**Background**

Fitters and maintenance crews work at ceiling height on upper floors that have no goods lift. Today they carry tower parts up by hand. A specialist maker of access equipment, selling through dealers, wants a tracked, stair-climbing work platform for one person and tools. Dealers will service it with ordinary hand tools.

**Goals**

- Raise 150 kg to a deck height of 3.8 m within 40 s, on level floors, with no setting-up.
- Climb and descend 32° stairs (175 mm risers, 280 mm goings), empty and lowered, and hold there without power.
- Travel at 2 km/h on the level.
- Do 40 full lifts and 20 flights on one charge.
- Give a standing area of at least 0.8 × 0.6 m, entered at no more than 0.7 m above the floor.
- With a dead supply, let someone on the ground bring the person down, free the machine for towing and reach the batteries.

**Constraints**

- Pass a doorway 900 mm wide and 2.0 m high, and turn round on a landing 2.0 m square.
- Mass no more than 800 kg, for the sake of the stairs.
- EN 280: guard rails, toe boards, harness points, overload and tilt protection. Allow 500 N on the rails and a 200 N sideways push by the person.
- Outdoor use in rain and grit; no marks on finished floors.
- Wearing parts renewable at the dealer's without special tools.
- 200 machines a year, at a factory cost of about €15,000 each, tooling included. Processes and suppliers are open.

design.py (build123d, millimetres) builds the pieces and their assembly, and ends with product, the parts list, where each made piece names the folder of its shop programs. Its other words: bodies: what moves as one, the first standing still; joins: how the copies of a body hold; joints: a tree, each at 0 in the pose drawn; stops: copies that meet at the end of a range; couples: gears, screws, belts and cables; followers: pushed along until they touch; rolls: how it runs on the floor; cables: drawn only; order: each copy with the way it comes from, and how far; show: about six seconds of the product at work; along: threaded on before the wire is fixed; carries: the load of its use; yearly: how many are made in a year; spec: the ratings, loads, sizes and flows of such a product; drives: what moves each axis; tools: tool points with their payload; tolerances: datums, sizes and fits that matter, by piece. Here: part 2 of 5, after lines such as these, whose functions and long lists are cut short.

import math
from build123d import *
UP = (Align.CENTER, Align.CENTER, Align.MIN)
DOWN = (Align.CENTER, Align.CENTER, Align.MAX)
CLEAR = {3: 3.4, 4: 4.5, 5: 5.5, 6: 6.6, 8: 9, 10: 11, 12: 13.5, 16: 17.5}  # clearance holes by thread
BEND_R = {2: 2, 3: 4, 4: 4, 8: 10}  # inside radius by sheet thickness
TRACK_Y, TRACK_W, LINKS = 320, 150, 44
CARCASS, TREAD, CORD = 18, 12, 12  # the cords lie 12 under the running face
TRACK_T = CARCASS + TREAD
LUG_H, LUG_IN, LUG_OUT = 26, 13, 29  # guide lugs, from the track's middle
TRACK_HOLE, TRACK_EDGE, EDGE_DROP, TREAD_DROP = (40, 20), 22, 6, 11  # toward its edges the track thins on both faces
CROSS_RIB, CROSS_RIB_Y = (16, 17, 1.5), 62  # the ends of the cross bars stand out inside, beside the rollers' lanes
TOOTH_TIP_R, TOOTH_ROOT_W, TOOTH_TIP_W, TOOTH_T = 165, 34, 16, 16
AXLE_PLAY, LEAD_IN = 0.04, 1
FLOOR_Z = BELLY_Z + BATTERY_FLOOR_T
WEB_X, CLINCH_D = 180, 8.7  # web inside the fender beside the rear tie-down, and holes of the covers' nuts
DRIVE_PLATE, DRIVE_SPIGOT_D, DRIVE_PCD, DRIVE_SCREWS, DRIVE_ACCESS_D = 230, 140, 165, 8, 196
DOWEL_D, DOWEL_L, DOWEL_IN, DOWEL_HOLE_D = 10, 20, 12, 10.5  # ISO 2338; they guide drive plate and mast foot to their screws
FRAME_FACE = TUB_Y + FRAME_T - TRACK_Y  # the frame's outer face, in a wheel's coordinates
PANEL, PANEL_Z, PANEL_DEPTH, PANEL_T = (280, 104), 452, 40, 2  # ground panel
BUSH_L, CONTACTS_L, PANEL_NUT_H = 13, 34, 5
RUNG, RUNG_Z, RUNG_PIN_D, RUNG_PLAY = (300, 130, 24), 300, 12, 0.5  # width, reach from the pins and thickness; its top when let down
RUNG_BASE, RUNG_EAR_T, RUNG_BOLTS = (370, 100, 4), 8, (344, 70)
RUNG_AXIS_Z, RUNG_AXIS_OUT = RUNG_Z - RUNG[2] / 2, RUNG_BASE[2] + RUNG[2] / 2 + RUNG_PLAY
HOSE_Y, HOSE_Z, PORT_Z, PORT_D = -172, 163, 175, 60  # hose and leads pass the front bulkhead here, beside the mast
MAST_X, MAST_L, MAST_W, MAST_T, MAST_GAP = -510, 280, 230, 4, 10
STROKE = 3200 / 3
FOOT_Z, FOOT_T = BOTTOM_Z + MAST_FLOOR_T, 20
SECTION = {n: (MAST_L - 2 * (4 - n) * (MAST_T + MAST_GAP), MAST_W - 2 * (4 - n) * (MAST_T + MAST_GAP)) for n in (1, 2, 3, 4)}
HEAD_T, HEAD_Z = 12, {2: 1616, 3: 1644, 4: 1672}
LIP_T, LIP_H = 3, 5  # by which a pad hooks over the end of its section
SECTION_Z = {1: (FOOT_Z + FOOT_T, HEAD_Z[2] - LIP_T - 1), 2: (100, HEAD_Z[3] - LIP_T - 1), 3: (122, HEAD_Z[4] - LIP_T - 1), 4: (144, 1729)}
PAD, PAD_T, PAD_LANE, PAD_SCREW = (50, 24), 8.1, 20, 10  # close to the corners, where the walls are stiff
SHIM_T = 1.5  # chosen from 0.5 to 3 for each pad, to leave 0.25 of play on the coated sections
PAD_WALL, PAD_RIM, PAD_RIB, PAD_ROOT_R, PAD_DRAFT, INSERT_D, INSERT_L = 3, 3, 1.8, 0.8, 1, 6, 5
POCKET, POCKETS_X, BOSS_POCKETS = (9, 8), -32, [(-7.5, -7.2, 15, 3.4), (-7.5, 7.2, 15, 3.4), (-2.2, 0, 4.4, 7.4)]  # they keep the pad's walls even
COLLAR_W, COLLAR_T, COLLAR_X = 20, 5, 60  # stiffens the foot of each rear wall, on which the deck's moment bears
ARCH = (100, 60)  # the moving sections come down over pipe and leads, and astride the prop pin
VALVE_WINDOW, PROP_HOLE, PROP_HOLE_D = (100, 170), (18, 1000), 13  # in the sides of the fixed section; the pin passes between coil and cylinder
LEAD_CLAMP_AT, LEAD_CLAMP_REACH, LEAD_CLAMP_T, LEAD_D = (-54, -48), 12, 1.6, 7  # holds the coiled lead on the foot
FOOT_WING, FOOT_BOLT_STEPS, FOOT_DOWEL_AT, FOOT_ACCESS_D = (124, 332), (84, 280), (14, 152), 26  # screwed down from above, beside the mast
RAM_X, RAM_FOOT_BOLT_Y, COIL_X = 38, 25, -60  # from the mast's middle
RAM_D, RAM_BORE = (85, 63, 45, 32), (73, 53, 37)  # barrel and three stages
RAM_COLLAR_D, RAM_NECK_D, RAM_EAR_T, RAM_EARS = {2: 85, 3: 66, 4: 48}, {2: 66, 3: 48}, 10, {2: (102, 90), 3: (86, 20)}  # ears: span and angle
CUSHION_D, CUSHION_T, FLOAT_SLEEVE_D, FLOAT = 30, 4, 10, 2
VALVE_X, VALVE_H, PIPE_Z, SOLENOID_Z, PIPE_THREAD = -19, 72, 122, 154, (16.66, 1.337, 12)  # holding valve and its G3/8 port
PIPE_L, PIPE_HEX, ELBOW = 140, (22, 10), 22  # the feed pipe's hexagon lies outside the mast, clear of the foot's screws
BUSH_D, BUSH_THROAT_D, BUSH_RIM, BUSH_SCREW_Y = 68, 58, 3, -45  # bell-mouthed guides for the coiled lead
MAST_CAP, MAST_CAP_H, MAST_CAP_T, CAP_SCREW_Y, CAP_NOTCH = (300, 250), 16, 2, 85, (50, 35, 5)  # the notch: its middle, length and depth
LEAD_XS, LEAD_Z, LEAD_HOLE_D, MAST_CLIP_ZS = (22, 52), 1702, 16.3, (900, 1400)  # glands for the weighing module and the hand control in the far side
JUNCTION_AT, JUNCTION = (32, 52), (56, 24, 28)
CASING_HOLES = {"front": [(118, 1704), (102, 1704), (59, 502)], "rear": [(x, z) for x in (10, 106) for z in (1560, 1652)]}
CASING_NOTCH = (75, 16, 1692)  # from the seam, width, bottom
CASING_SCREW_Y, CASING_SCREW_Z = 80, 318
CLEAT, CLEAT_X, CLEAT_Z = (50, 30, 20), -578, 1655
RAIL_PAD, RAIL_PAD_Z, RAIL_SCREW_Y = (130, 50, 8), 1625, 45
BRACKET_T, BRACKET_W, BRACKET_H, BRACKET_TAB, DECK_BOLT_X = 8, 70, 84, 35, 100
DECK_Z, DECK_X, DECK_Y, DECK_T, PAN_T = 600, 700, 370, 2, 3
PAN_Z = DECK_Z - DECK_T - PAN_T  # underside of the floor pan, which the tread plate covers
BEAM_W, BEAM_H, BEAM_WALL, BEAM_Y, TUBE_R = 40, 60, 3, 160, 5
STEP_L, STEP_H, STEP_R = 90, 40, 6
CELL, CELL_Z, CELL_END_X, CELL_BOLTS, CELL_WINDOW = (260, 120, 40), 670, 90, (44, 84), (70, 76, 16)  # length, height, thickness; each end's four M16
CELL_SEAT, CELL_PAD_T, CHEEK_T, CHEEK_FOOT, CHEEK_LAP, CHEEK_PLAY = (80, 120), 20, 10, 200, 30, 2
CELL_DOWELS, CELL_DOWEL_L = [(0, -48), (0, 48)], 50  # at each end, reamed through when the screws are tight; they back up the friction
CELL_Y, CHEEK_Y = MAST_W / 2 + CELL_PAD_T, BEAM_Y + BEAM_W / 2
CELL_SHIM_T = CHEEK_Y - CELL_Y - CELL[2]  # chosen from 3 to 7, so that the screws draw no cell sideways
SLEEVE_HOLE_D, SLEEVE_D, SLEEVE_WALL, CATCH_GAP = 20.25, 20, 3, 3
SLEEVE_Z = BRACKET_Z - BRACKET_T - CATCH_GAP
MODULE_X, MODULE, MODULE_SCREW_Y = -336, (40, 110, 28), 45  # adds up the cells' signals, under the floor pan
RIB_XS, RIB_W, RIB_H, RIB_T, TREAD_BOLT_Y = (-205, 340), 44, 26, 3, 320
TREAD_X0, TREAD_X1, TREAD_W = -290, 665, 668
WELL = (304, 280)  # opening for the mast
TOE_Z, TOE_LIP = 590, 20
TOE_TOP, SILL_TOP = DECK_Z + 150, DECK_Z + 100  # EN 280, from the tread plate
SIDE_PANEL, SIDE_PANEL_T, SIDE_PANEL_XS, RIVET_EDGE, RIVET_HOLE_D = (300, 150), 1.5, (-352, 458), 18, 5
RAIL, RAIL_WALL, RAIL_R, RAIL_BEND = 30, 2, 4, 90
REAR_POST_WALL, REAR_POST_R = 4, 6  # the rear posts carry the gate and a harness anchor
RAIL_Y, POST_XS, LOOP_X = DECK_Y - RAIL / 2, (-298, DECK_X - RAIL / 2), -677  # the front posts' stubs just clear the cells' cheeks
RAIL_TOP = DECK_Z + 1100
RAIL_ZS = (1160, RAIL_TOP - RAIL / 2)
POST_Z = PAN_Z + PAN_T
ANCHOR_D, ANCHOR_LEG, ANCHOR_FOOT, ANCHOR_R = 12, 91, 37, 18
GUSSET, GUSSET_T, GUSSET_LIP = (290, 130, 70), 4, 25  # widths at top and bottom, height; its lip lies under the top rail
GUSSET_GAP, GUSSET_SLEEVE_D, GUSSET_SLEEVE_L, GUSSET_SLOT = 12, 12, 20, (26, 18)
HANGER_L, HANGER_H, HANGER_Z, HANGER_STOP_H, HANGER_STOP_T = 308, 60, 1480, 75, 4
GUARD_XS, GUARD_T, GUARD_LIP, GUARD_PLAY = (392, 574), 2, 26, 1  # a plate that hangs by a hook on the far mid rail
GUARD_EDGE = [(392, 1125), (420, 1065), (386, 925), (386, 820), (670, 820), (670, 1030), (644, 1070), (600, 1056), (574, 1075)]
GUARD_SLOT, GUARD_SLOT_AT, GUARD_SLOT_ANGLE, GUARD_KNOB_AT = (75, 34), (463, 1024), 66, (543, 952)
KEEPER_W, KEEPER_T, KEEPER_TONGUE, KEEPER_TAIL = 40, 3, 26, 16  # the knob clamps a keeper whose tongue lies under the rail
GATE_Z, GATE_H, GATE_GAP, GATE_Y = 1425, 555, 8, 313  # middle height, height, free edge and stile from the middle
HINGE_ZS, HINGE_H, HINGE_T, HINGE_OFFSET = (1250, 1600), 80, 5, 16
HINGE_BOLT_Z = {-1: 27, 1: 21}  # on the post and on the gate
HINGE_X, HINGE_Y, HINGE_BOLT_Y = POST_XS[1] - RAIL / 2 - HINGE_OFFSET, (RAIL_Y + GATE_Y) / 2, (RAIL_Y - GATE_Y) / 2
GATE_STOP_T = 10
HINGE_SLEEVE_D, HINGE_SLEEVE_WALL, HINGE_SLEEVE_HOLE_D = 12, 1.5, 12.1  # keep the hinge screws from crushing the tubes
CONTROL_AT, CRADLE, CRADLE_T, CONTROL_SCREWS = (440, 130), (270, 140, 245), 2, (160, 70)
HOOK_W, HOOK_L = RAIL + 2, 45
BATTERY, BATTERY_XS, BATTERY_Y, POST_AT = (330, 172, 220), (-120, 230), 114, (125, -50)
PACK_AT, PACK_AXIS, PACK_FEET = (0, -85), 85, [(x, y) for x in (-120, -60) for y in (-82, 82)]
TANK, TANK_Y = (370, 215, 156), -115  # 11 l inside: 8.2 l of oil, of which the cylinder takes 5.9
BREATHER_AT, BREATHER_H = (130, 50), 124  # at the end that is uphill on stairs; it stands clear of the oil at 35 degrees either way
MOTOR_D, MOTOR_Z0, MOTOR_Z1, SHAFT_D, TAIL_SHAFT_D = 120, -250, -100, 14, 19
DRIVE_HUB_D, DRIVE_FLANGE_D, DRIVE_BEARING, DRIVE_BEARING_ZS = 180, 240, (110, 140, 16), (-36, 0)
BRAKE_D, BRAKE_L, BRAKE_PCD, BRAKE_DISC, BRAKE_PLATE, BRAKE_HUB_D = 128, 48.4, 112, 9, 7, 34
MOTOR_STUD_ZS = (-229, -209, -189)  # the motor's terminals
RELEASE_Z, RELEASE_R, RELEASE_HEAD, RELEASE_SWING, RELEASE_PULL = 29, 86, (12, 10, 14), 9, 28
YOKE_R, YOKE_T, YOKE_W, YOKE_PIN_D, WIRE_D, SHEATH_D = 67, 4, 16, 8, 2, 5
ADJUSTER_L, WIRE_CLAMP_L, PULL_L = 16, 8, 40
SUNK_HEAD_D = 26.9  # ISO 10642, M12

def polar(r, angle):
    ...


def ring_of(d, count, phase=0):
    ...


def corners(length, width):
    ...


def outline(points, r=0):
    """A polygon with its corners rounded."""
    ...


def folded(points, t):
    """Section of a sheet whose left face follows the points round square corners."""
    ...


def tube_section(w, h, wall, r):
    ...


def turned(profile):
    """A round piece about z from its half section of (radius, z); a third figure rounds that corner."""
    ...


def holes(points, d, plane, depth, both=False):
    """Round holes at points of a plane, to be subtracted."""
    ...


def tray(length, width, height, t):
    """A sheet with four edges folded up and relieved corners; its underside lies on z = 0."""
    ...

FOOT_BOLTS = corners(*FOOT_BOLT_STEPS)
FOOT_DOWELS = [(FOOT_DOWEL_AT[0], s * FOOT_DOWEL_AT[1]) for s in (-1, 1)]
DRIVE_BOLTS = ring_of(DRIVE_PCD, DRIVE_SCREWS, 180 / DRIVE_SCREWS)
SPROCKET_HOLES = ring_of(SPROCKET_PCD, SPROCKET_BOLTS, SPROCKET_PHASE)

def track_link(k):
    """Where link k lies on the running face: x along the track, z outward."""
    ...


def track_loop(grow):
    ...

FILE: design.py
def make_track():
    """Endless rubber track with staggered tread blocks, sprocket holes, pairs of guide lugs and cross ribs."""
    with BuildPart() as lug:
        with BuildSketch(Plane.XZ):
            add(outline([(-12, 4), (-6, -LUG_H), (6, -LUG_H), (12, 4)]))
        extrude(amount=(LUG_OUT - LUG_IN) / 2, both=True)
        chamfer(lug.edges().filter_by(Axis.X).group_by(Axis.Z)[0], 2.5)
    with BuildPart() as block:
        with BuildSketch(Plane.XZ.offset(-TRACK_HOLE[1] / 2 - 2)):
            add(outline([(-24, CORD), (24, CORD), (14, TRACK_T), (-14, TRACK_T)]))
        extrude(amount=TRACK_HOLE[1] / 2 + 2.5 - TRACK_W / 2)
        split(bisect_by=Plane((0, TRACK_W / 2 - 1.5 * TRACK_EDGE, TRACK_T), z_dir=(0, TREAD_DROP, 1.5 * TRACK_EDGE)), keep=Keep.BOTTOM)
    with BuildPart() as rib:
        with BuildSketch(Plane.XY.offset(EDGE_DROP + 1)):
            Rectangle(*CROSS_RIB[:2])
        extrude(amount=-EDGE_DROP - 1 - CROSS_RIB[2], taper=15)
    with BuildPart() as track:
        with BuildSketch(Plane.XZ):
            add(track_loop(CARCASS))
            add(track_loop(0), mode=Mode.SUBTRACT)
        extrude(amount=TRACK_W / 2, both=True)
        for edge in track.faces().filter_by(Plane.XZ):
            chamfer(edge.inner_wires()[0].edges(), EDGE_DROP, TRACK_EDGE, reference=edge)
        with Locations(*[track_link(k) for k in range(LINKS)]):
            Box(*TRACK_HOLE, 2 * TRACK_T, mode=Mode.SUBTRACT)
        with Locations(*[track_link(k + 0.5) * Pos(0, s * (LUG_IN + LUG_OUT) / 2) for k in range(LINKS) for s in (-1, 1)]):
            add(lug.part)
        with Locations(*[track_link(k + 0.5) * Pos(0, s * CROSS_RIB_Y) for k in range(LINKS) for s in (-1, 1)]):
            add(rib.part)
        with Locations(*[track_link(k + phase) * Rot(0, 0, turn) for k in range(LINKS) for phase, turn in ((0, 0), (0.5, 180))]):
            add(block.part)
        split(bisect_by=Plane.XY)  # the tread lies flat on the ground
    return track.part


# ---------------------------------------------------------------- travel drive, bought whole; z points outward from the track's middle

def make_final_drive_spindle():
    r, top = DRIVE_BEARING[0] / 2, DRIVE_BEARING_ZS[1] + DRIVE_BEARING[2]
    with BuildPart() as spindle:
        add(turned([(12, MOTOR_Z1), (DRIVE_SPIGOT_D / 2 - 1, MOTOR_Z1), (DRIVE_SPIGOT_D / 2 - 0.03, MOTOR_Z1 + 1), (DRIVE_SPIGOT_D / 2 - 0.03, FRAME_FACE), (95, FRAME_FACE),
                    (95, FRAME_FACE + 20), (75, FRAME_FACE + 24), (75, -44), (r + 5, -44), (r + 5, DRIVE_BEARING_ZS[0]), (r, DRIVE_BEARING_ZS[0]), (r, top),
                    (40, top), (40, FRAME_FACE), (12, FRAME_FACE)]))
        add(holes(DRIVE_BOLTS, 10, Plane.XY.offset(FRAME_FACE), 18), mode=Mode.SUBTRACT)
    return spindle.part


def make_final_drive_hub():
    seat, flange = DRIVE_BEARING[1] / 2, -TOOTH_T / 2
    with BuildPart() as hub:
        add(turned([(seat, -42), (DRIVE_HUB_D / 2, -42), (DRIVE_HUB_D / 2, flange - 18), (DRIVE_FLANGE_D / 2, flange - 18), (DRIVE_FLANGE_D / 2, flange),
                    (DRIVE_HUB_D / 2 - 0.04, flange), (DRIVE_HUB_D / 2 - 0.04, 14), (DRIVE_HUB_D / 2 - 2, 16), (DRIVE_HUB_D / 2 - 2, 52), (DRIVE_HUB_D / 2 - 6, 56),
                    (80, 56), (80, 63), (78, 65), (72, 65), (70, 62), (0, 62), (0, 52), (SHAFT_D / 2 + 4.1, 52), (SHAFT_D / 2 + 4.1, 20), (seat, 20),
                    (seat, 0), (seat - 4, 0), (seat - 4, -20), (seat, -20)]))
        add(holes(SPROCKET_HOLES, 12, Plane.XY.offset(flange), -18), mode=Mode.SUBTRACT)
        with BuildSketch(Plane.XY.offset(62)):
            with Locations(Rot(0, 0, 35) * Pos(-32, 0)):
                RectangleRounded(26, 58, 2)  # data plate
        extrude(amount=1)
    return hub.part


OIL_PLUGS = [polar(54, 215 + s * 52) for s in (-1, 1)]


def make_oil_plug():
    with BuildPart() as plug:
        Cylinder(8.5, 3, align=UP)
        with BuildSketch(Plane.XY.offset(3)):
            RegularPolygon(3, 6, major_radius=False)
        extrude(amount=-2.5, mode=Mode.SUBTRACT)
    return plug.part


def make_final_drive_bearing():
    bore, d, width = DRIVE_BEARING
    return turned([(bore / 2, 0), (d / 2 - 0.04, 0), (d / 2 - 0.04, width), (bore / 2, width)])


def make_final_drive_sun_shaft():
    return turned([(0, MOTOR_Z1 - 20), (SHAFT_D / 2 + 1, MOTOR_Z1 - 20), (SHAFT_D / 2 + 1, 20), (SHAFT_D / 2 + 4, 20), (SHAFT_D / 2 + 4, 50), (0, 50)])


def make_travel_motor_stator():
    with BuildPart() as stator:
        add(turned([(10.05, MOTOR_Z0), (BRAKE_D / 2, MOTOR_Z0), (BRAKE_D / 2, MOTOR_Z0 + 12), (MOTOR_D / 2, MOTOR_Z0 + 12), (MOTOR_D / 2, MOTOR_Z1),
                    (10.05, MOTOR_Z1), (10.05, MOTOR_Z1 - 16), (50, MOTOR_Z1 - 16),
                    (50, MOTOR_Z1 - 30), (32.6, MOTOR_Z1 - 30), (32.6, MOTOR_Z0 + 30), (50, MOTOR_Z0 + 30), (50, MOTOR_Z0 + 16), (10.05, MOTOR_Z0 + 16)]))
        with Locations((MOTOR_D / 2, 0, MOTOR_STUD_ZS[1])):
            Box(14, 30, 58)  # terminal box for the three motor leads
    return stator.part


def make_travel_motor_rotor():
    tail = MOTOR_Z0 - BRAKE_L - 10
    return turned([(0, tail), (TAIL_SHAFT_D / 2, tail), (TAIL_SHAFT_D / 2, MOTOR_Z0), (10, MOTOR_Z0), (10, MOTOR_Z0 + 16.2), (14, MOTOR_Z0 + 16.2), (14, MOTOR_Z0 + 30),
                   (32, MOTOR_Z0 + 30),
                   (32, MOTOR_Z1 - 30), (14, MOTOR_Z1 - 30), (14, MOTOR_Z1 - 16.2), (10, MOTOR_Z1 - 16.2), (10, MOTOR_Z1), (SHAFT_D / 2 + 1, MOTOR_Z1),
                   (SHAFT_D / 2 + 1, MOTOR_Z1 - 20), (0, MOTOR_Z1 - 20)])


def make_brake_body():
    low = BRAKE_DISC + 0.2
    with BuildPart() as body:
        add(turned([(BRAKE_HUB_D / 2 + 0.5, low), (BRAKE_D / 2, low), (BRAKE_D / 2, low + BRAKE_PLATE), (BRAKE_D / 2 - 2, low + BRAKE_PLATE),
                    (BRAKE_D / 2 - 2, low + BRAKE_PLATE + 1),
                    (BRAKE_D / 2, low + BRAKE_PLATE + 1), (BRAKE_D / 2, BRAKE_L), (BRAKE_HUB_D / 2 + 0.5, BRAKE_L)]))
        add(holes(ring_of(BRAKE_PCD, 3, 90), 10, Plane.XY, low))
        add(holes([(0, RELEASE_Z)], YOKE_W, Plane.YZ, YOKE_R - 0.2, True))  # bosses for the release lever
        Cylinder(BRAKE_HUB_D / 2 + 0.5, BRAKE_L, align=UP, mode=Mode.SUBTRACT)
        for s in (-1, 1):
            add(holes([(0, RELEASE_Z)], 6, Plane.YZ.offset(s * YOKE_R), -s * 12), mode=Mode.SUBTRACT)  # M6
    return body.part


def make_brake_release_lever():
    """A yoke that rocks about x on two pins; the cams by which it lifts the armature lie inside the brake"""
    with BuildPart() as lever:
        with BuildSketch(Plane.XZ):
            Circle(YOKE_R + YOKE_T)
            Circle(YOKE_R, mode=Mode.SUBTRACT)
            split(bisect_by=Plane.XZ, keep=Keep.BOTTOM)
            Rectangle(2 * (YOKE_R + YOKE_T), YOKE_W)
            Rectangle(2 * YOKE_R, YOKE_W + 2, mode=Mode.SUBTRACT)
        extrude(amount=YOKE_W / 2, both=True)
        with Locations((0, 0, YOKE_R + 1)):
            Box(*RELEASE_HEAD[:2], RELEASE_R + RELEASE_HEAD[2] / 2 - YOKE_R - 1, align=UP)
        add(holes([(0, 0)], YOKE_PIN_D + 0.1, Plane.YZ, YOKE_R + 2 * YOKE_T, True), mode=Mode.SUBTRACT)
        add(holes([(0, RELEASE_R)], 6, Plane.XZ, YOKE_W, True), mode=Mode.SUBTRACT)  # M6
    return lever.part


def make_release_pin():
    """A shoulder screw; its shoulder stands on z = 0."""
    top = YOKE_T + 0.4
    return socket_screw([(3, 0), (YOKE_PIN_D / 2, 0), (YOKE_PIN_D / 2, top), (6.5, top), (6.5, top + 5), (0, top + 5)], 6, 9, 4)


def cable_fitting(length, cup):
    """A hollow M6 screw in a release lever, with a cup for the sheath's end or the wire's nipple."""
    with BuildPart() as fitting:
        add(shank(6, RELEASE_HEAD[1]))
        add(hexagon(10, length))
        Hole(WIRE_D / 2 + 0.25)
        with Locations((0, 0, length)):
            Hole(SHEATH_D / 2 + 0.1, cup)
    return fitting.part


def make_brake_disc():
    return turned([(TAIL_SHAFT_D / 2, 0.1), (48, 0.1), (48, BRAKE_DISC + 0.1), (BRAKE_HUB_D / 2, BRAKE_DISC + 0.1), (BRAKE_HUB_D / 2, 20), (TAIL_SHAFT_D / 2, 20)])


def make_motor_encoder():
    with BuildPart() as encoder:
        add(turned([(TAIL_SHAFT_D / 2 + 0.5, 0), (29, 0), (29, 16), (0, 16), (0, 12), (TAIL_SHAFT_D / 2 + 0.5, 12)]))
        with Locations((34, 0, 0)):
            Box(16, 16, 14, align=UP)  # socket for brake and encoder
    return encoder.part


# ---------------------------------------------------------------- mast

def pad_spots(n):
    """Lanes of the pads between section n and the next wider one: x on its sides, y on its ends."""
    return SECTION[n][0] / 2 - PAD_LANE, SECTION[n][1] / 2 - PAD_LANE


def pad_rows(n):
    """The pads that section n holds, inside at its foot and outside at its head: the section whose lanes they keep to, the end's height, and the way it faces."""
    return ([(n - 1, SECTION_Z[n][0], -1)] if n > 1 else []) + ([(n, SECTION_Z[n][1], 1)] if n < 4 else [])


def mast_half(n):
    """A channel with its back at +x; two are welded edge to edge."""
    (length, width), (z0, z1) = SECTION[n], SECTION_Z[n]
    window = ARCH if n > 1 else VALVE_WINDOW
    with BuildPart() as half:
        with BuildSketch(Plane.XY.offset(z0)):
            add(folded([(0, width / 2), (length / 2, width / 2), (length / 2, -width / 2), (0, -width / 2)], MAST_T))
        extrude(amount=z1 - z0)
        with BuildSketch(Plane.XZ):
            with Locations((0, z0)):
                RectangleRounded(window[0], 2 * window[1], 20)
        extrude(amount=width, both=True, mode=Mode.SUBTRACT)
        for inner, end, way in pad_rows(n):
            (x, y), z = pad_spots(inner), end - way * PAD_SCREW
            add(holes([(-y, z), (y, z)], CLEAR[5], Plane.YZ, length), mode=Mode.SUBTRACT)
            add(holes([(x, z)], CLEAR[5], Plane.XZ, width, True), mode=Mode.SUBTRACT)
    return half.part


def make_first_mast_half():
    return mast_half(1)


def make_first_front_half():
    with BuildPart() as half:
        add(mast_half(1))
        add(holes([PROP_HOLE], PROP_HOLE_D, Plane.XZ, MAST_W, True), mode=Mode.SUBTRACT)
    return half.part


def make_second_mast_half():
    return mast_half(2)


def make_third_mast_half():
    return mast_half(3)


def make_outer_front_half():
    with BuildPart() as half:
        add(mast_half(4))
        with BuildSketch(Plane.XZ):
            with Locations(*CASING_HOLES["front"]):
                Circle(3)
            with Locations((CASING_NOTCH[0], CASING_NOTCH[2] + 50)):
                SlotOverall(100, CASING_NOTCH[1], rotation=90)
        extrude(amount=-MAST_W, mode=Mode.SUBTRACT)
        add(holes([(s * RAIL_SCREW_Y, RAIL_PAD_Z) for s in (-1, 1)], 12, Plane.YZ, MAST_L), mode=Mode.SUBTRACT)  # room for the gusset screws' tips
        add(holes([(s * CASING_SCREW_Y, CASING_SCREW_Z) for s in (-1, 1)], 8, Plane.YZ, MAST_L), mode=Mode.SUBTRACT)  # M8
    return half.part


MAST_CLIPS = [(LEAD_XS[0] + LEAD_CLAMP_REACH, z) for z in MAST_CLIP_ZS]


def make_outer_rear_half():
    with BuildPart() as half:
        add(mast_half(4))
        add(holes(CASING_HOLES["rear"], 5, Plane.XZ, MAST_W), mode=Mode.SUBTRACT)
        add(holes([(x, LEAD_Z) for x in LEAD_XS], LEAD_HOLE_D, Plane.XZ, -MAST_W), mode=Mode.SUBTRACT)
        add(holes(MAST_CLIPS, 6, Plane.XZ, -MAST_W), mode=Mode.SUBTRACT)  # M6
    return half.part


def foot_collar(n):
    """A flat U round the rear half of section n."""
    (length, width), r = SECTION[n], BEND_R[MAST_T] + MAST_T
    with BuildPart() as collar:
        with BuildSketch():
            RectangleRounded(length + 2 * COLLAR_W, width + 2 * COLLAR_W, r + COLLAR_W)
            RectangleRounded(length, width, r, mode=Mode.SUBTRACT)
            split(bisect_by=Plane.YZ.offset(COLLAR_X))
        extrude(amount=COLLAR_T)
    return collar.part


def make_second_collar():
    return foot_collar(2)


def make_third_collar():
    return foot_collar(3)


def make_outer_collar():
    return foot_collar(4)


RAM_FOOT_BOLTS = [(RAM_X, -RAM_FOOT_BOLT_Y), (RAM_X, RAM_FOOT_BOLT_Y)]


def make_mast_foot():
    with BuildPart() as foot:
        with BuildSketch() as plan:
            RectangleRounded(*SECTION[1], BEND_R[MAST_T] + MAST_T)
            RectangleRounded(*FOOT_WING, 16)
            fillet([plan.vertices().sort_by_distance(corner)[0] for corner in corners(FOOT_WING[0], SECTION[1][1])], 3)
            for points, d in ((FOOT_BOLTS, CLEAR[16]), (FOOT_DOWELS, DOWEL_HOLE_D), ([LEAD_CLAMP_AT], 6)):
                with Locations(*points):
                    Circle(d / 2, mode=Mode.SUBTRACT)
        extrude(amount=FOOT_T)
        with Locations(Plane(origin=(0, 0, 0), x_dir=(1, 0, 0), z_dir=(0, 0, -1))):
            with Locations(*RAM_FOOT_BOLTS):
                CounterSinkHole(CLEAR[12] / 2, SUNK_HEAD_D / 2, counter_sink_angle=90)
    return foot.part


def ear_spots(n):
    """Where section n lies on its stage, from the cylinder's axis: on two ears, or on the rod's end."""
    return ring_of(RAM_EARS[n][0], 2, RAM_EARS[n][1]) if n in RAM_EARS else [(0, 0)]


def mast_head(n):
    """The plate by which a stage of the cylinder carries section n. It is welded to all four walls. The corners of all three heads are cut away alike:
    with the cap off, a well in each corner reaches down to every upper pad, for spanner and grease, and the pads come up through it, the outermost first."""
    x, y = (size / 2 - MAST_T for size in SECTION[n])
    well_x, well_y = (size / 2 - MAST_T - 6 for size in SECTION[1])
    tab_x, tab_y = (lane - PAD[1] / 2 - 4 for lane in pad_spots(1))
    quarter = [(x, tab_y), (well_x, tab_y), (tab_x, well_y), (tab_x, y)]
    half = quarter + [(-a, b) for a, b in quarter[::-1]]
    with BuildPart() as head:
        with BuildSketch():
            add(outline(half + [(-a, -b) for a, b in half], 3))
            with Locations((COIL_X, 0)):
                Circle(BUSH_D / 2, mode=Mode.SUBTRACT)
            with Locations((RAM_X, 0)):
                if n < 4:
                    Circle(RAM_NECK_D[n] / 2 + FLOAT + 1, mode=Mode.SUBTRACT)
                if n + 1 in RAM_EARS:
                    SlotCenterToCenter(RAM_EARS[n + 1][0], CUSHION_D + 2, rotation=RAM_EARS[n + 1][1], mode=Mode.SUBTRACT)  # passes the next stage's ears
                with Locations(*ear_spots(n)):
                    Circle(FLOAT_SLEEVE_D / 2 + FLOAT, mode=Mode.SUBTRACT)
            with Locations((COIL_X, BUSH_SCREW_Y), *([JUNCTION_AT] if n == 4 else [])):
                Circle(2.5, mode=Mode.SUBTRACT)  # M5
            if n == 4:
                with Locations((0, -CAP_SCREW_Y), (0, CAP_SCREW_Y)):
                    Circle(3, mode=Mode.SUBTRACT)  # M6
        extrude(amount=HEAD_T)
    return head.part


def make_second_head():
    return mast_head(2)


def make_third_head():
    return mast_head(3)


def make_outer_head():
    return mast_head(4)


def make_lead_bush():
    """Lines a head's hole; the turns of the coiled lead ride over its rounded throat."""
    r, top, low = BUSH_D / 2 - 0.3, BUSH_RIM, -HEAD_T - 2
    with BuildPart() as bush:
        with BuildSketch():
            Circle(BUSH_D / 2 + BUSH_RIM)
            with Locations((0, BUSH_SCREW_Y + 5)):
                SlotCenterToCenter(10, 14, rotation=90)
            with Locations((0, BUSH_SCREW_Y)):
                Circle(CLEAR[5] / 2, mode=Mode.SUBTRACT)
        extrude(amount=top)
        Cylinder(r, -low, align=DOWN)
        with BuildSketch(Plane.XZ):
            with BuildLine():
                ThreePointArc((r - 1, low), (BUSH_THROAT_D / 2, (low + top) / 2), (r - 1, top))
                Polyline((r - 1, top), (0, top), (0, low), (r - 1, low))
            make_face()
        revolve(axis=Axis.Z, mode=Mode.SUBTRACT)
    return bush.part


def pad_body():
    """Its back lies on z = 0, and the end of its section on x = 0."""
    with BuildPart() as body:
        with BuildSketch():
            with Locations(((LIP_T - PAD[0]) / 2, 0)):
                RectangleRounded(PAD[0] + LIP_T, PAD[1], PAD_RIM + 1)
        extrude(amount=PAD_T, taper=PAD_DRAFT)
        chamfer(body.edges().group_by(Axis.Z)[-1], LEAD_IN)
    return body.part


def make_wear_pad():
    """A ribbed strip, held by its lip and one screw; it is drawn out at the end of its section for shimming or renewal."""
    with BuildPart() as pad:
        add(pad_body())
        with BuildSketch():
            with Locations((POCKETS_X, 0)):
                with GridLocations(POCKET[0] + PAD_RIB, POCKET[1] + PAD_RIB, 3, 2):
                    RectangleRounded(*POCKET, 1)
            for x, y, length, width in BOSS_POCKETS:
                with Locations((x, y)):
                    RectangleRounded(length, width, 1)
        extrude(amount=PAD_T - PAD_WALL, taper=PAD_DRAFT, mode=Mode.SUBTRACT)
        fillet(pad.edges().filter_by_position(Axis.Z, PAD_T - PAD_WALL - 0.01, PAD_T - PAD_WALL + 0.01), PAD_ROOT_R)
        with Locations((-PAD_SCREW, 0)):
            Cylinder(INSERT_D / 2, INSERT_L + 1, align=UP, mode=Mode.SUBTRACT)
        with BuildSketch():
            RectangleRounded(LIP_T, PAD[1] - 2 * PAD_RIM - 2, 0.8, align=(Align.MIN, Align.CENTER))
        extrude(amount=-LIP_H, taper=PAD_DRAFT)
    return pad.part

def make_pad_shim():
    with BuildPart() as shim:
        with BuildSketch():
            with Locations((-PAD[0] / 2, 0)):
                RectangleRounded(PAD[0] - 1, PAD[1], PAD_RIM + 1)
            with Locations((-PAD_SCREW, 0)):
                Circle(CLEAR[5] / 2, mode=Mode.SUBTRACT)
        extrude(amount=-SHIM_T)
    return shim.part


def make_mast_cap():
    with BuildPart() as cap:
        add(tray(*MAST_CAP, MAST_CAP_H, MAST_CAP_T))
        add(holes([(0, -CAP_SCREW_Y), (0, CAP_SCREW_Y)], 8, Plane.XY, MAST_CAP_T), mode=Mode.SUBTRACT)
        with BuildSketch(Plane.XZ):
            with Locations((CAP_NOTCH[0], MAST_CAP_H)):
                RectangleRounded(CAP_NOTCH[1], 2 * CAP_NOTCH[2], 2)
        extrude(amount=-MAST_CAP[1], mode=Mode.SUBTRACT)
    return cap.part


def make_mast_cleat():
    length, height, depth = CLEAT
    with BuildPart() as cleat:
        with BuildSketch(Plane.YZ):
            add(folded([(-height / 2, 0), (-height / 2, depth), (height / 2, depth), (height / 2, 0)], DECK_T))
        extrude(amount=length / 2, both=True)
        add(holes([(-10, 0), (10, 0)], 4.5, Plane.XY, depth), mode=Mode.SUBTRACT)
    return cleat.part


def make_rail_pad():
    with BuildPart() as pad:
        with BuildSketch():
            RectangleRounded(*RAIL_PAD[:2], 6)
            with Locations((-RAIL_SCREW_Y, 0), (RAIL_SCREW_Y, 0)):
                Circle(4, mode=Mode.SUBTRACT)  # M8
        extrude(amount=RAIL_PAD[2])
    return pad.part


def cell_seat(t, d):
    with BuildPart() as plate:
        with BuildSketch():
            RectangleRounded(*CELL_SEAT, 6)
            with Locations(*corners(*CELL_BOLTS)):
                Circle(d / 2, mode=Mode.SUBTRACT)
            with Locations(*CELL_DOWELS):
                Circle(DOWEL_D / 2, mode=Mode.SUBTRACT)
        extrude(amount=t)
    return plate.part


def make_cell_pad():
    return cell_seat(CELL_PAD_T, 16)  # M16


def make_cell_shim():
    return cell_seat(CELL_SHIM_T, CLEAR[16])


def make_deck_bracket():
    """A saddle on the outer section's side (y = 0); its tabs reach round the section's ends."""
    x = MAST_L / 2 + BRACKET_T
    with BuildPart() as bracket:
        with BuildSketch(Plane.XZ.offset(BRACKET_TAB)):
            add(folded([(-x, -BRACKET_H), (-x, 0), (x, 0), (x, -BRACKET_H)], BRACKET_T))
        extrude(amount=-BRACKET_TAB - BRACKET_W)
        with Locations((0, -BRACKET_TAB, 0)):
            Box(2 * x, 2 * BRACKET_TAB, 2 * (BEND_R[BRACKET_T] + BRACKET_T + 6), mode=Mode.SUBTRACT)
        add(holes([(s * DECK_BOLT_X, BEAM_Y - MAST_W / 2) for s in (-1, 1)], SLEEVE_D + 2 * CATCH_GAP, Plane.XY, -BRACKET_T), mode=Mode.SUBTRACT)
        add(holes([(x, y - MAST_W / 2) for x, y in FOOT_BOLTS if y > 0], FOOT_ACCESS_D, Plane.XY, -BRACKET_T), mode=Mode.SUBTRACT)  # for the foot's screws and their key
    return bracket.part


RAM_Z = FOOT_Z + FOOT_T
RAM_TOP = [HEAD_Z[n] - CUSHION_T - RAM_EAR_T for n in (2, 3, 4)]  # the mouths of barrel and hollow stages
RAM_STOP_Z = 400  # the stages' stop rings, when stowed
VALVE_Y, SOLENOID_L = 35, 30  # the valve block's near face, and the solenoid on it


def make_cylinder_barrel():
    r, gland = RAM_D[0] / 2, RAM_D[1] / 2 + 0.05
    with BuildPart() as barrel:
        add(turned([(0, RAM_Z), (r, RAM_Z), (r, RAM_TOP[0]), (gland, RAM_TOP[0]), (gland, RAM_STOP_Z + STROKE), (RAM_BORE[0] / 2, RAM_STOP_Z + STROKE),
                    (RAM_BORE[0] / 2, RAM_Z + 25), (0, RAM_Z + 25)]))
        add(holes([(0, y) for x, y in RAM_FOOT_BOLTS], 12, Plane.XY.offset(RAM_Z), 20), mode=Mode.SUBTRACT)
        with Locations((VALVE_X - RAM_X + 2, 0, RAM_Z + 2)):
            Box(34, 2 * VALVE_Y, VALVE_H, align=UP)  # holding valve
        add(holes([(VALVE_X - RAM_X, SOLENOID_Z)], 26, Plane.XZ.offset(VALVE_Y), SOLENOID_L))
        add(holes([(VALVE_X - RAM_X, PIPE_Z)], PIPE_THREAD[0], Plane.XZ.offset(VALVE_Y), -PIPE_THREAD[2] - 2), mode=Mode.SUBTRACT)
    return barrel.part


def cylinder_stage(k):
    """Stage k carries section k + 1 on its collar."""
    r, ring, z0, n = RAM_D[k] / 2, RAM_BORE[k - 1] / 2 - 0.05, RAM_Z + 30, k + 1
    low, seat = RAM_TOP[k - 1], RAM_TOP[k - 1] + RAM_EAR_T
    outside = [(ring, z0), (ring, z0 + 30), (r, z0 + 30), (r, RAM_STOP_Z - 20), (ring, RAM_STOP_Z - 20), (ring, RAM_STOP_Z), (r, RAM_STOP_Z),
               (r, low), (RAM_COLLAR_D[n] / 2, low), (RAM_COLLAR_D[n] / 2, seat)]
    with BuildPart() as stage:
        if k == 3:
            add(turned([(0, z0), *outside, (0, seat)]))
        else:
            gland, neck = RAM_D[n] / 2 + 0.05, RAM_NECK_D[n] / 2
            with BuildSketch(Plane.XY.offset(low)):
                SlotCenterToCenter(RAM_EARS[n][0], CUSHION_D, rotation=RAM_EARS[n][1])
                Circle(r, mode=Mode.SUBTRACT)
            extrude(amount=RAM_EAR_T)
            add(turned([(RAM_BORE[k] / 2, z0), *outside, (neck, seat), (neck, RAM_TOP[k]), (gland, RAM_TOP[k]), (gland, RAM_STOP_Z + STROKE),
                        (RAM_BORE[k] / 2, RAM_STOP_Z + STROKE)]))
        add(holes(ear_spots(n), 6, Plane.XY.offset(low), RAM_EAR_T), mode=Mode.SUBTRACT)  # M6
    return stage.part


def make_feed_pipe():
    """Brings the valve's port out beside the mast, where a spanner reaches its hexagon and the hose."""
    with BuildPart() as pipe:
        add(shank(PIPE_THREAD[0], PIPE_THREAD[2]))
        Cylinder(PIPE_HEX[0] / 2, 4, align=UP)  # sealing collar
        Cylinder(7, PIPE_L, align=UP)
        with Locations((0, 0, PIPE_L - ELBOW / 2 - PIPE_HEX[1] - 1)):
            add(hexagon(*PIPE_HEX))
        with Locations((0, 0, PIPE_L)):
            Box(ELBOW, ELBOW, ELBOW)  # swivel elbow
        add(holes([(0, PIPE_L)], 17, Plane.YZ, 30))
    return pipe.part


# ---------------------------------------------------------------- basket

DECK_BOLTS = [(MAST_X + x, y) for x, y in corners(2 * DECK_BOLT_X, 2 * BEAM_Y)]
TREAD_BOLTS = [(x, s * TREAD_BOLT_Y) for x in RIB_XS for s in (-1, 1)]
MODULE_SCREWS = [(MODULE_X, s * MODULE_SCREW_Y) for s in (-1, 1)]
BEAM_X0, BEAM_X1 = -DECK_X + DECK_T, DECK_X - STEP_L


def make_deck_beam():
    with BuildPart() as beam:
        with BuildSketch(Plane.YZ.offset(BEAM_X0)):
            add(tube_section(BEAM_W, BEAM_H, BEAM_WALL, TUBE_R))
        extrude(amount=BEAM_X1 - BEAM_X0)
        with Locations((MAST_X - DECK_BOLT_X, 0), (MAST_X + DECK_BOLT_X, 0)):
            Hole(SLEEVE_HOLE_D / 2)
    return beam.part


def make_beam_sleeve():
    return ring(SLEEVE_D - 2 * SLEEVE_WALL, SLEEVE_D, PAN_Z - SLEEVE_Z)


def make_cell_cheek():
    """Stands through the floor pan, with its foot on the side of a beam; its origin is the middle of the cell's seat."""
    pan, top = POST_Z - CELL_Z, CELL_SEAT[1] / 2
    half = [(CHEEK_FOOT / 2, pan - PAN_T - CHEEK_LAP), (CHEEK_FOOT / 2, pan + 10), (CELL_SEAT[0] / 2, top)]
    with BuildPart() as cheek:
        with BuildSketch():
            add(outline(half + [(-x, y) for x, y in half[::-1]], 6))
            with Locations(*corners(*CELL_BOLTS)):
                Circle(CLEAR[16] / 2, mode=Mode.SUBTRACT)
            with Locations(*CELL_DOWELS):
                Circle(DOWEL_D / 2, mode=Mode.SUBTRACT)
        extrude(amount=CHEEK_T / 2, both=True)
    return cheek.part


def make_rear_step():
    with BuildPart() as step:
        with BuildSketch(Plane.XZ):
            add(tube_section(STEP_L, STEP_H, BEAM_WALL, STEP_R))
        extrude(amount=DECK_Y - DECK_T, both=True)
    return step.part


def make_step_cap():
    with BuildPart() as cap:
        with BuildSketch(Plane.XZ):
            RectangleRounded(STEP_L, STEP_H, STEP_R)
            with Locations((0, 8 - STEP_H / 2)):
                Circle(1.5, mode=Mode.SUBTRACT)  # vent
        extrude(amount=DECK_T / 2, both=True)
    return cap.part


RIB_L = DECK_Y - BEAM_Y - BEAM_W / 2
RIB_Y = DECK_Y - RIB_L / 2


def make_deck_rib():
    with BuildPart() as rib:
        with BuildSketch(Plane.XZ):
            add(folded([(-RIB_W / 2 + 4, 0), (RIB_W / 2 + 4, 0), (RIB_W / 2 + 4, -RIB_H)], RIB_T))
        extrude(amount=RIB_L / 2, both=True)
        add(holes([(0, s * (TREAD_BOLT_Y - RIB_Y)) for s in (-1, 1)], 8, Plane.XY, -RIB_T), mode=Mode.SUBTRACT)
    return rib.part


def make_post_stub():
    """A piece of beam tube that carries a front post; the post drains through it."""
    with BuildPart() as stub:
        with BuildSketch(Plane.XZ):
            add(tube_section(BEAM_W, BEAM_H, BEAM_WALL, TUBE_R))
        extrude(amount=RIB_L / 2, both=True)
        add(holes([(0, RAIL_Y - RIB_Y)], 6, Plane.XY, BEAM_H, True), mode=Mode.SUBTRACT)
    return stub.part


def make_floor_pan():
    with BuildPart() as pan:
        with BuildSketch():
            with Locations((DECK_T / 2, 0)):
                Rectangle(2 * DECK_X - DECK_T, 2 * DECK_Y)
            with Locations((MAST_X, 0)):
                RectangleRounded(*WELL, 10, mode=Mode.SUBTRACT)
            with Locations(*[(MAST_X + CELL_END_X, s * (CHEEK_Y + CHEEK_T / 2)) for s in (-1, 1)]):
                Rectangle(CHEEK_FOOT + 2 * CHEEK_PLAY, CHEEK_T + 2 * CHEEK_PLAY, mode=Mode.SUBTRACT)
            for points, d in ((DECK_BOLTS, CLEAR[12]), (TREAD_BOLTS, 8), (MODULE_SCREWS, CLEAR[5]),
                              ([(x, s * RAIL_Y) for x in POST_XS for s in (-1, 1)], 6)):  # the last drain the posts
                with Locations(*points):
                    Circle(d / 2, mode=Mode.SUBTRACT)
        extrude(amount=PAN_T)
    return pan.part


def make_tread_plate():
    with BuildPart() as plate:
        with BuildSketch():
            with Locations(((TREAD_X0 + TREAD_X1) / 2, 0)):
                RectangleRounded(TREAD_X1 - TREAD_X0, TREAD_W, 6)
            with Locations(*TREAD_BOLTS):
                Circle(4, mode=Mode.SUBTRACT)
        extrude(amount=DECK_T)
    return plate.part


PANEL_RIVETS = corners(SIDE_PANEL[0] - 2 * RIVET_EDGE, SIDE_PANEL[1] - 2 * RIVET_EDGE)
SIDE_PANEL_Z = (TOE_Z + TOE_TOP) / 2
TOE_RIVETS = [(x + a, SIDE_PANEL_Z + b) for x in SIDE_PANEL_XS for a, b in PANEL_RIVETS]


def side_toe_board(side):
    """Its inner face lies on y = 0; the lip is cut back at the posts."""
    section = [(-side * TOE_LIP, TOE_TOP), (side * DECK_T, TOE_TOP), (side * DECK_T, TOE_Z)]
    with BuildPart() as board:
        with BuildSketch(Plane.YZ):
            add(folded(section[::side], DECK_T))
        extrude(amount=DECK_X, both=True)
        with Locations(*[(x, 0, TOE_TOP) for x in POST_XS]):
            Box(RAIL + 2, 3 * TOE_LIP, 2 * (BEND_R[DECK_T] + 2 * DECK_T), mode=Mode.SUBTRACT)
        add(holes(TOE_RIVETS, RIVET_HOLE_D, Plane.XZ, DECK_T, True), mode=Mode.SUBTRACT)
    return board.part


def make_near_toe_board():
    return side_toe_board(-1)


def make_far_toe_board():
    return side_toe_board(1)


def make_front_toe_board():
    with BuildPart() as board:
        with BuildSketch(Plane.XZ):
            add(folded([(0, TOE_Z), (0, TOE_TOP), (TOE_LIP + DECK_T, TOE_TOP)], DECK_T))
        extrude(amount=DECK_Y, both=True)
        with Locations((0, -DECK_Y, TOE_TOP), (0, DECK_Y, TOE_TOP)):
            Box(3 * TOE_LIP, 2 * (TOE_LIP + 1), 2 * (BEND_R[DECK_T] + 2 * DECK_T), mode=Mode.SUBTRACT)
    return board.part


def make_gate_sill():
    with BuildPart() as sill:
        with BuildSketch(Plane.XZ):
            add(folded([(-TOE_LIP, SILL_TOP - POST_Z), (0, SILL_TOP - POST_Z), (0, 0)], DECK_T))
        extrude(amount=DECK_Y - RAIL, both=True)
    return sill.part


def make_side_panel():
    with BuildPart() as panel:
        with BuildSketch():
            RectangleRounded(*SIDE_PANEL, 4)
            with Locations(*PANEL_RIVETS):
                Circle(RIVET_HOLE_D / 2, mode=Mode.SUBTRACT)
        extrude(amount=SIDE_PANEL_T)
    return panel.part


FRONT_POST_L = RAIL_TOP - RAIL - POST_Z
REAR_POST_L = RAIL_ZS[1] - POST_Z  # to the middle of the mitre
MID_RAIL_L = POST_XS[1] - POST_XS[0] - RAIL
LOOP_END_X = POST_XS[0] - RAIL / 2
TOP_RAIL_L = POST_XS[1] - LOOP_END_X  # to the middle of the mitre
STILE_L = GATE_H - 2 * DECK_T
HINGE_BOLT_ZS = {side: [z + s * step for z in HINGE_ZS for s in (-1, 1)] for side, step in HINGE_BOLT_Z.items()}


def rail_tube(length, mitre=False, bolts=(), wall=RAIL_WALL, r=RAIL_R):
    """Square tube along z from 0; a mitre rises toward +x, and bolt holes run along x."""
    with BuildPart() as tube:
        with BuildSketch():
            add(tube_section(RAIL, RAIL, wall, r))
        extrude(amount=length + RAIL * mitre)
        if mitre:
            split(bisect_by=Plane((0, 0, length), z_dir=(-1, 0, 1)), keep=Keep.BOTTOM)
        if bolts:
            add(holes([(0, z) for z in bolts], HINGE_SLEEVE_HOLE_D, Plane.YZ, RAIL, True), mode=Mode.SUBTRACT)
    return tube.part


def make_hinge_sleeve():
    with BuildPart() as sleeve:
        Cylinder(HINGE_SLEEVE_D / 2, RAIL)
        Hole(HINGE_SLEEVE_D / 2 - HINGE_SLEEVE_WALL)
    return sleeve.part


def make_front_post():
    return rail_tube(FRONT_POST_L)


def make_rear_post():
    return rail_tube(REAR_POST_L, True, [z - POST_Z for z in HINGE_BOLT_ZS[-1]], REAR_POST_WALL, REAR_POST_R)


def make_top_rail():
    return rail_tube(TOP_RAIL_L, True)


def make_mid_rail():
    return rail_tube(MID_RAIL_L)


STILE_Z = GATE_Z - STILE_L / 2


def make_gate_stile():
    return rail_tube(STILE_L, False, [z - STILE_Z for z in HINGE_BOLT_ZS[1]])


def hoop(depth, width):
    """Square tube bent to a U: its ends lie on x = 0, its back at x = -depth."""
    with BuildPart() as tube:
        with BuildLine() as path:
            FilletPolyline((0, -width / 2), (-depth, -width / 2), (-depth, width / 2), (0, width / 2), radius=RAIL_BEND)
        with BuildSketch(Plane.YZ):
            with Locations((-width / 2, 0)):
                add(tube_section(RAIL, RAIL, RAIL_WALL, RAIL_R))
        sweep(path=path.wire())
    return tube.part


LOOP = (LOOP_END_X - LOOP_X, 2 * RAIL_Y)
GATE_HOOP = (GATE_Y - RAIL - GATE_GAP, STILE_L - RAIL)


def make_rail_loop():
    return hoop(*LOOP)


def make_gate_hoop():
    return hoop(*GATE_HOOP)


def make_stile_cap():
    with BuildPart() as cap:
        with BuildSketch():
            RectangleRounded(RAIL, RAIL, RAIL_R)
            Circle(1.5, mode=Mode.SUBTRACT)  # vent
        extrude(amount=DECK_T / 2, both=True)
    return cap.part


def make_harness_anchor():
    """A rod across the corner of a post (along y) and a rail (along x), with a foot on each."""
    with BuildPart() as anchor:
        with BuildLine() as path:
            FilletPolyline((ANCHOR_LEG + ANCHOR_FOOT, 0), (ANCHOR_LEG, 0), (0, ANCHOR_LEG), (0, ANCHOR_LEG + ANCHOR_FOOT), radius=ANCHOR_R)
        with BuildSketch(Plane.YZ.offset(ANCHOR_LEG + ANCHOR_FOOT)):
            Circle(ANCHOR_D / 2)
        sweep(path=path.wire())
    return anchor.part


GUSSET_X, GUSSET_Z = MAST_X - MAST_L / 2 - RAIL_PAD[2] - GUSSET_GAP, RAIL_TOP - RAIL


def make_rail_gusset():
    """Its back lies on x = 0, and its lip under z = 0."""
    (top, bottom, height), root = GUSSET, BEND_R[GUSSET_T] + 3 * GUSSET_T
    with BuildPart() as gusset:
        with BuildSketch(Plane.XZ):
            add(folded([(-GUSSET_LIP, 0), (0, 0), (0, -root)], GUSSET_T))
        extrude(amount=top / 2, both=True)
        with BuildSketch(Plane.YZ) as plan:
            add(outline([(-bottom / 2, -height), (bottom / 2, -height), (top / 2, -root), (-top / 2, -root)]))
            fillet(plan.vertices().group_by(Axis.Y)[0], 6)
            with Locations(*[(s * RAIL_SCREW_Y, RAIL_PAD_Z - GUSSET_Z) for s in (-1, 1)]):
                SlotOverall(*GUSSET_SLOT, rotation=90, mode=Mode.SUBTRACT)
        extrude(amount=-GUSSET_T)
    return gusset.part


HANGER_Y = DECK_Y - RAIL_R - HANGER_L / 2


def make_control_hanger():
    """The hand control hooks over this tube, which laps across the far front post."""
    with BuildPart() as hanger:
        with BuildSketch(Plane.XZ):
            add(tube_section(RAIL, HANGER_H, RAIL_WALL, RAIL_R))
        extrude(amount=HANGER_L / 2, both=True)
    return hanger.part


def make_hanger_stop():
    """Closes an end of the hanger, and stands up so that the hook can't slide off."""
    with BuildPart() as stop:
        with BuildSketch(Plane.XZ):
            RectangleRounded(RAIL, HANGER_STOP_H, RAIL_R, align=(Align.CENTER, Align.MIN))
            with Locations((0, 7)):
                Circle(2, mode=Mode.SUBTRACT)  # vent and drain
        extrude(amount=HANGER_STOP_T / 2, both=True)
    return stop.part


GUARD_Y = DECK_Y  # its inner face lies against the rail
KEEPER_TOP = RAIL_ZS[0] - RAIL / 2 - GUARD_PLAY


def make_rail_guard():
    top, inside, (x0, x1) = RAIL_ZS[0] + RAIL / 2, DECK_Y - RAIL - GUARD_PLAY, GUARD_XS
    root = top - RAIL
    with BuildPart() as guard:
        with BuildSketch(Plane.YZ.offset(x0)):
            add(folded([(GUARD_Y, root), (GUARD_Y, top), (inside, top), (inside, top - GUARD_LIP)], GUARD_T))
        extrude(amount=x1 - x0)
        with BuildSketch(Plane.XZ.offset(-GUARD_Y)) as plan:
            add(outline([(x0, root), *GUARD_EDGE, (x1, root)]))
            fillet([v for v in plan.vertices() if v.Y < root - 1], 18)
            with Locations(GUARD_SLOT_AT):
                SlotOverall(*GUARD_SLOT, rotation=GUARD_SLOT_ANGLE, mode=Mode.SUBTRACT)
            with Locations(GUARD_KNOB_AT):
                Circle(CLEAR[6] / 2, mode=Mode.SUBTRACT)
            with Locations((GUARD_KNOB_AT[0], KEEPER_TOP + 0.5)):
                Rectangle(KEEPER_W + 1, KEEPER_T + BEND_R[KEEPER_T] + 1, align=(Align.CENTER, Align.MAX), mode=Mode.SUBTRACT)  # for the keeper's tongue
        extrude(amount=-GUARD_T)
    return guard.part


def make_guard_keeper():
    """Lies on the guard's outer face (y = 0), with its nut on the origin. Its tongue reaches through the guard and under the rail."""
    top = KEEPER_TOP - GUARD_KNOB_AT[1]
    with BuildPart() as keeper:
        with BuildSketch(Plane.YZ):
            add(folded([(-GUARD_T - KEEPER_TONGUE, top), (KEEPER_T, top), (KEEPER_T, -KEEPER_TAIL)], KEEPER_T))
        extrude(amount=KEEPER_W / 2, both=True)
        fillet(keeper.edges().filter_by(Axis.Y).group_by(Axis.Z)[0], 8)
        add(holes([(0, 0)], CLINCH_D, Plane.XZ, -KEEPER_T), mode=Mode.SUBTRACT)
    return keeper.part


def make_gate_stop():
    """Backs the hinge's bolts; its tongue lies across the stile and keeps the leaf from opening outward."""
    y, tip = HINGE_BOLT_Y, HINGE_BOLT_Y + RAIL / 2
    with BuildPart() as stop:
        with BuildSketch():
            add(outline([(-tip, -HINGE_H / 2), (y - 11, -HINGE_H / 2), (y - 11, -12), (tip, -12), (tip, 12), (y - 11, 12), (y - 11, HINGE_H / 2), (-tip, HINGE_H / 2)], 4))
            with Locations((-y, -HINGE_BOLT_Z[-1]), (-y, HINGE_BOLT_Z[-1])):
                Circle(4, mode=Mode.SUBTRACT)  # M8
        extrude(amount=GATE_STOP_T)
    return stop.part


def hinge_leaf(side, height):
    """A plate with two ears round the pin's axis, z; side 1 lies on the gate, -1 on the post."""
    reach, back = HINGE_BOLT_Y + RAIL / 2, HINGE_OFFSET
    with BuildPart() as leaf:
        with Locations((back - HINGE_T / 2, side * (reach + 6) / 2)):
            Box(HINGE_T, reach - 6, height)
        with BuildSketch(Plane.XY.offset(height / 2 - HINGE_T), Plane.XY.offset(-height / 2)):
            Circle(10)
            add(outline([(0, 0), (back, side * 6), (back, side * reach), (back - 6, side * reach), (-9, side * 3)]))
        extrude(amount=HINGE_T)
        add(holes([(side * HINGE_BOLT_Y, s * HINGE_BOLT_Z[side]) for s in (-1, 1)], CLEAR[8], Plane.YZ.offset(back), -HINGE_T), mode=Mode.SUBTRACT)
    return leaf.part


def make_hinge_post_leaf():
    with BuildPart() as leaf:
        add(hinge_leaf(-1, HINGE_H))
        Cylinder(4, HINGE_H + 4)
    return leaf.part


def make_hinge_gate_leaf():
    height = HINGE_H - 2 * HINGE_T - 0.2
    with BuildPart() as leaf:
        add(hinge_leaf(1, height))
        Cylinder(9, height)  # the barrel that holds the closing spring
        Hole(4.05)
    return leaf.part


def make_control_cradle():
    """Base and back of the hand control, with a hook that goes over the hanger or a rail."""
    length, width, height = CRADLE
    with BuildPart() as cradle:
        with BuildSketch(Plane.YZ):
            add(folded([(width / 2 + HOOK_W, height - HOOK_L), (width / 2 + HOOK_W, height), (width / 2, height), (width / 2, 0), (-width / 2, 0)], CRADLE_T))
        extrude(amount=length / 2, both=True)
        with BuildSketch(Plane.XZ.offset(-width / 2)):
            with Locations((0, height - 50)):
                SlotOverall(110, 28)
            with Locations((-105, height - 45), (105, height - 45)):
                Circle(5)
            with Locations(*[(x, 70 + z) for x, z in corners(*CONTROL_SCREWS)]):
                Circle(CLEAR[5] / 2)
        extrude(amount=CRADLE_T + 1, both=True, mode=Mode.SUBTRACT)
    return cradle.part


# ---------------------------------------------------------------- bought units

def make_hand_control():
    with BuildPart() as box:
        Box(230, 120, 150, align=UP)
        fillet(box.edges().filter_by(Axis.Z), 10)
        fillet(box.edges().group_by(Axis.Z)[0], 4)
        with Locations((70, 15, 150)):
            Cone(32, 12, 22, align=UP)  # joystick with its enabling grip
            Cylinder(15, 78, align=UP)
        with Locations((-30, -30, 150), (-30, 0, 150), (-30, 30, 150)):
            Cylinder(9, 4, align=UP)  # drive, lift and horn buttons
        add(holes([(25, -40)], 20, Plane.XY.offset(150), 8))  # lead socket
        add(holes([(x, 70 - CRADLE_T + z) for x, z in corners(*CONTROL_SCREWS)], 5, Plane.XZ.offset(-60), 12), mode=Mode.SUBTRACT)
    return box.part


def make_stop_head():
    with BuildPart() as head:
        Cylinder(9, 12, align=UP)
        with Locations((0, 0, 9)):
            Cylinder(20, 19, align=UP)
        fillet(head.edges().group_by(Axis.Z)[-1], 9)
    return head.part


def panel_front(d, collar, collar_h):
    """Collar on the panel's front (z = 0), with a threaded bush through the panel."""
    return turned([(0, -BUSH_L), (d / 2, -BUSH_L), (d / 2, 0), (collar / 2, 0), (collar / 2, collar_h - 1), (collar / 2 - 1, collar_h), (0, collar_h)])


def make_contact_block():
    """Clips to a switch's bush behind the nut."""
    with BuildPart() as block:
        with Locations((0, 0, -BUSH_L)):
            Box(30, 38, CONTACTS_L, align=DOWN)
        fillet(block.edges().filter_by(Axis.Z), 2)
    return block.part


def make_key_switch():
    with BuildPart() as switch:
        add(panel_front(22, 30, 9))
        with BuildSketch(Plane.YZ):
            with Locations((0, 15)):
                Rectangle(8, 16)
            with Locations((0, 32)):
                RectangleRounded(24, 20, 7)
        extrude(amount=1, both=True)
    return switch.part


def make_lift_switch():
    """Its case lies behind the panel, its nut in front."""
    with BuildPart() as switch:
        with Locations((0, 0, -PANEL_T)):
            Box(19, 29, 31, align=DOWN)
            Cylinder(6, BUSH_L, align=UP)
        Cone(2, 3, 27, align=UP)
    return switch.part


def make_lowering_pull():
    with BuildPart() as pull:
        add(panel_front(12, 18, 6))
        Cylinder(4, 33, align=DOWN)
        Cylinder(3, 24, align=UP)
        with Locations((0, 0, 28)):
            Cylinder(6, 50, rotation=(90, 0, 0))
    return pull.part


PULL_ROD, PULL_COLLAR = 5, (8, 4)


def make_release_pull():
    """The guide of the brakes' handle. The sheath ends in its foot, and its room ends the stroke both ways."""
    with BuildPart() as guide:
        add(panel_front(12, 18, 6))
        Cylinder(5, PULL_L, align=DOWN)
        with Locations((0, 0, -4)):
            Cylinder(PULL_COLLAR[0] / 2 + 0.05, RELEASE_PULL + PULL_COLLAR[1], align=DOWN, mode=Mode.SUBTRACT)
        Box(PULL_ROD + 0.1, PULL_ROD + 0.1, 12, mode=Mode.SUBTRACT)
        Hole(WIRE_D / 2 + 0.25)
    return guide.part


def make_release_handle():
    foot = -4 - RELEASE_PULL
    with BuildPart() as handle:
        with Locations((0, 0, foot)):
            Cylinder(PULL_COLLAR[0] / 2, PULL_COLLAR[1], align=DOWN)
            Box(PULL_ROD, PULL_ROD, 28 - foot, align=UP)
        with Locations((0, 0, 28)):
            Cylinder(6, 50, rotation=(90, 0, 0))
    return handle.part


def make_step_base():
    """Its back lies on z = 0, and the tread's pins on y = 0; the ledge under them carries the tread when it is let down."""
    width, r = RUNG[0] + 2 * RUNG_PLAY, RUNG[2] / 2
    with BuildPart() as base:
        with BuildSketch():
            RectangleRounded(*RUNG_BASE[:2], 8)
            with Locations(*corners(*RUNG_BOLTS)):
                Circle(CLEAR[8] / 2, mode=Mode.SUBTRACT)
        extrude(amount=RUNG_BASE[2])
        with BuildSketch(Plane.YZ):
            add(outline([(-3.5 * r, 1), (2 * r, 1), (r, RUNG_AXIS_OUT + r), (-2 * r, RUNG_AXIS_OUT + r)]))
        extrude(amount=width / 2 + RUNG_EAR_T, both=True)
        with Locations((0, -r, RUNG_BASE[2])):
            Box(width, 4 * r, 3 * r, align=(Align.CENTER, Align.MIN, Align.MIN), mode=Mode.SUBTRACT)
        add(holes([(0, RUNG_AXIS_OUT)], RUNG_PIN_D + 0.1, Plane.YZ, width, True), mode=Mode.SUBTRACT)
    return base.part


def make_step_tread():
    """A frame with two bars each way, folded up; its pins lie on the x axis."""
    width, reach, t = RUNG
    with BuildPart() as tread:
        with BuildSketch(Plane.YZ):
            Circle(t / 2)
            with Locations((reach / 2, 0)):
                Rectangle(reach, t)
        extrude(amount=width / 2, both=True)
        fillet(tread.edges().filter_by(Axis.Z).group_by(Axis.Y)[-1], 15)
        with BuildSketch():
            with Locations((0, reach / 2 + 5)):
                with GridLocations(width / 3 - 4, reach / 3 - 8, 3, 3):
                    RectangleRounded(width / 3 - 14, reach / 3 - 16, 6)
        extrude(amount=t, both=True, mode=Mode.SUBTRACT)
        add(holes([(0, 0)], RUNG_PIN_D, Plane.YZ, width / 2 + RUNG_PLAY + RUNG_EAR_T, True))
    return tread.part


def panel_nut(d, outside):
    with BuildPart() as nut:
        with BuildSketch(Plane.XY.offset(-PANEL_T)):
            RegularPolygon(outside / 2, 6)
            Circle(d / 2, mode=Mode.SUBTRACT)
        extrude(amount=-PANEL_NUT_H)
    return nut.part


def make_battery():
    length, width, height = BATTERY
    with BuildPart() as battery:
        Box(length, width, height, align=UP)
        fillet(battery.edges().filter_by(Axis.Z), 6)
        chamfer(battery.edges().group_by(Axis.Z)[0], 2)
        with Locations(*[(s * POST_AT[0], POST_AT[1], height) for s in (-1, 1)]):
            Cylinder(10, 18, align=UP)  # M8 terminals with their lugs
    return battery.part


def make_pump_motor():
    with BuildPart() as motor:
        add(holes([(0, PACK_AXIS)], 127, Plane.YZ.offset(-30), -210))
        with Locations((-170, 0, PACK_AXIS + 60)):
            Box(60, 50, 50, align=UP)  # start contactor
        with Locations((-90, 0, PACK_AXIS + 60)):
            Cylinder(8, 25, align=UP)  # negative stud
    return motor.part


def make_pump_manifold():
    with BuildPart() as block:
        with Locations((0, 0, 6)):
            Box(60, 150, 154, align=UP)
        with Locations((-55, 0, 0)):
            Box(170, 186, 6, align=UP)  # foot
        add(holes(PACK_FEET, CLEAR[8], Plane.XY, 6), mode=Mode.SUBTRACT)
        with Locations((0, 45, 160)):
            Cylinder(16, 50, align=UP)  # lowering valve
        with Locations((0, 5, 160)):
            Cylinder(10, 40, align=UP)  # pressure sensor
        add(holes([(0, 90)], 20, Plane.XZ.offset(75), 25))  # relief valve
        with Locations((0, HOSE_Y - PACK_AT[1], HOSE_Z - FLOOR_Z)):
            Box(30, 26, 22)  # G3/8 elbow
    return block.part


def make_oil_tank():
    length, width, height = TANK
    with BuildPart() as tank:
        with Locations((30, TANK_Y, 8)):
            Box(*TANK, align=Align.MIN)
        fillet(tank.edges().filter_by(Axis.X), 20)
        with Locations((length - 40, TANK_Y + width / 2, 0)):
            Box(30, width - 60, 8, align=UP)  # foot
        with Locations((*BREATHER_AT, 8 + height)):
            Cylinder(14, BREATHER_H, align=UP)
            with Locations((0, 0, BREATHER_H)):
                Cylinder(22, 24, align=DOWN)  # filler and breather
    return tank.part
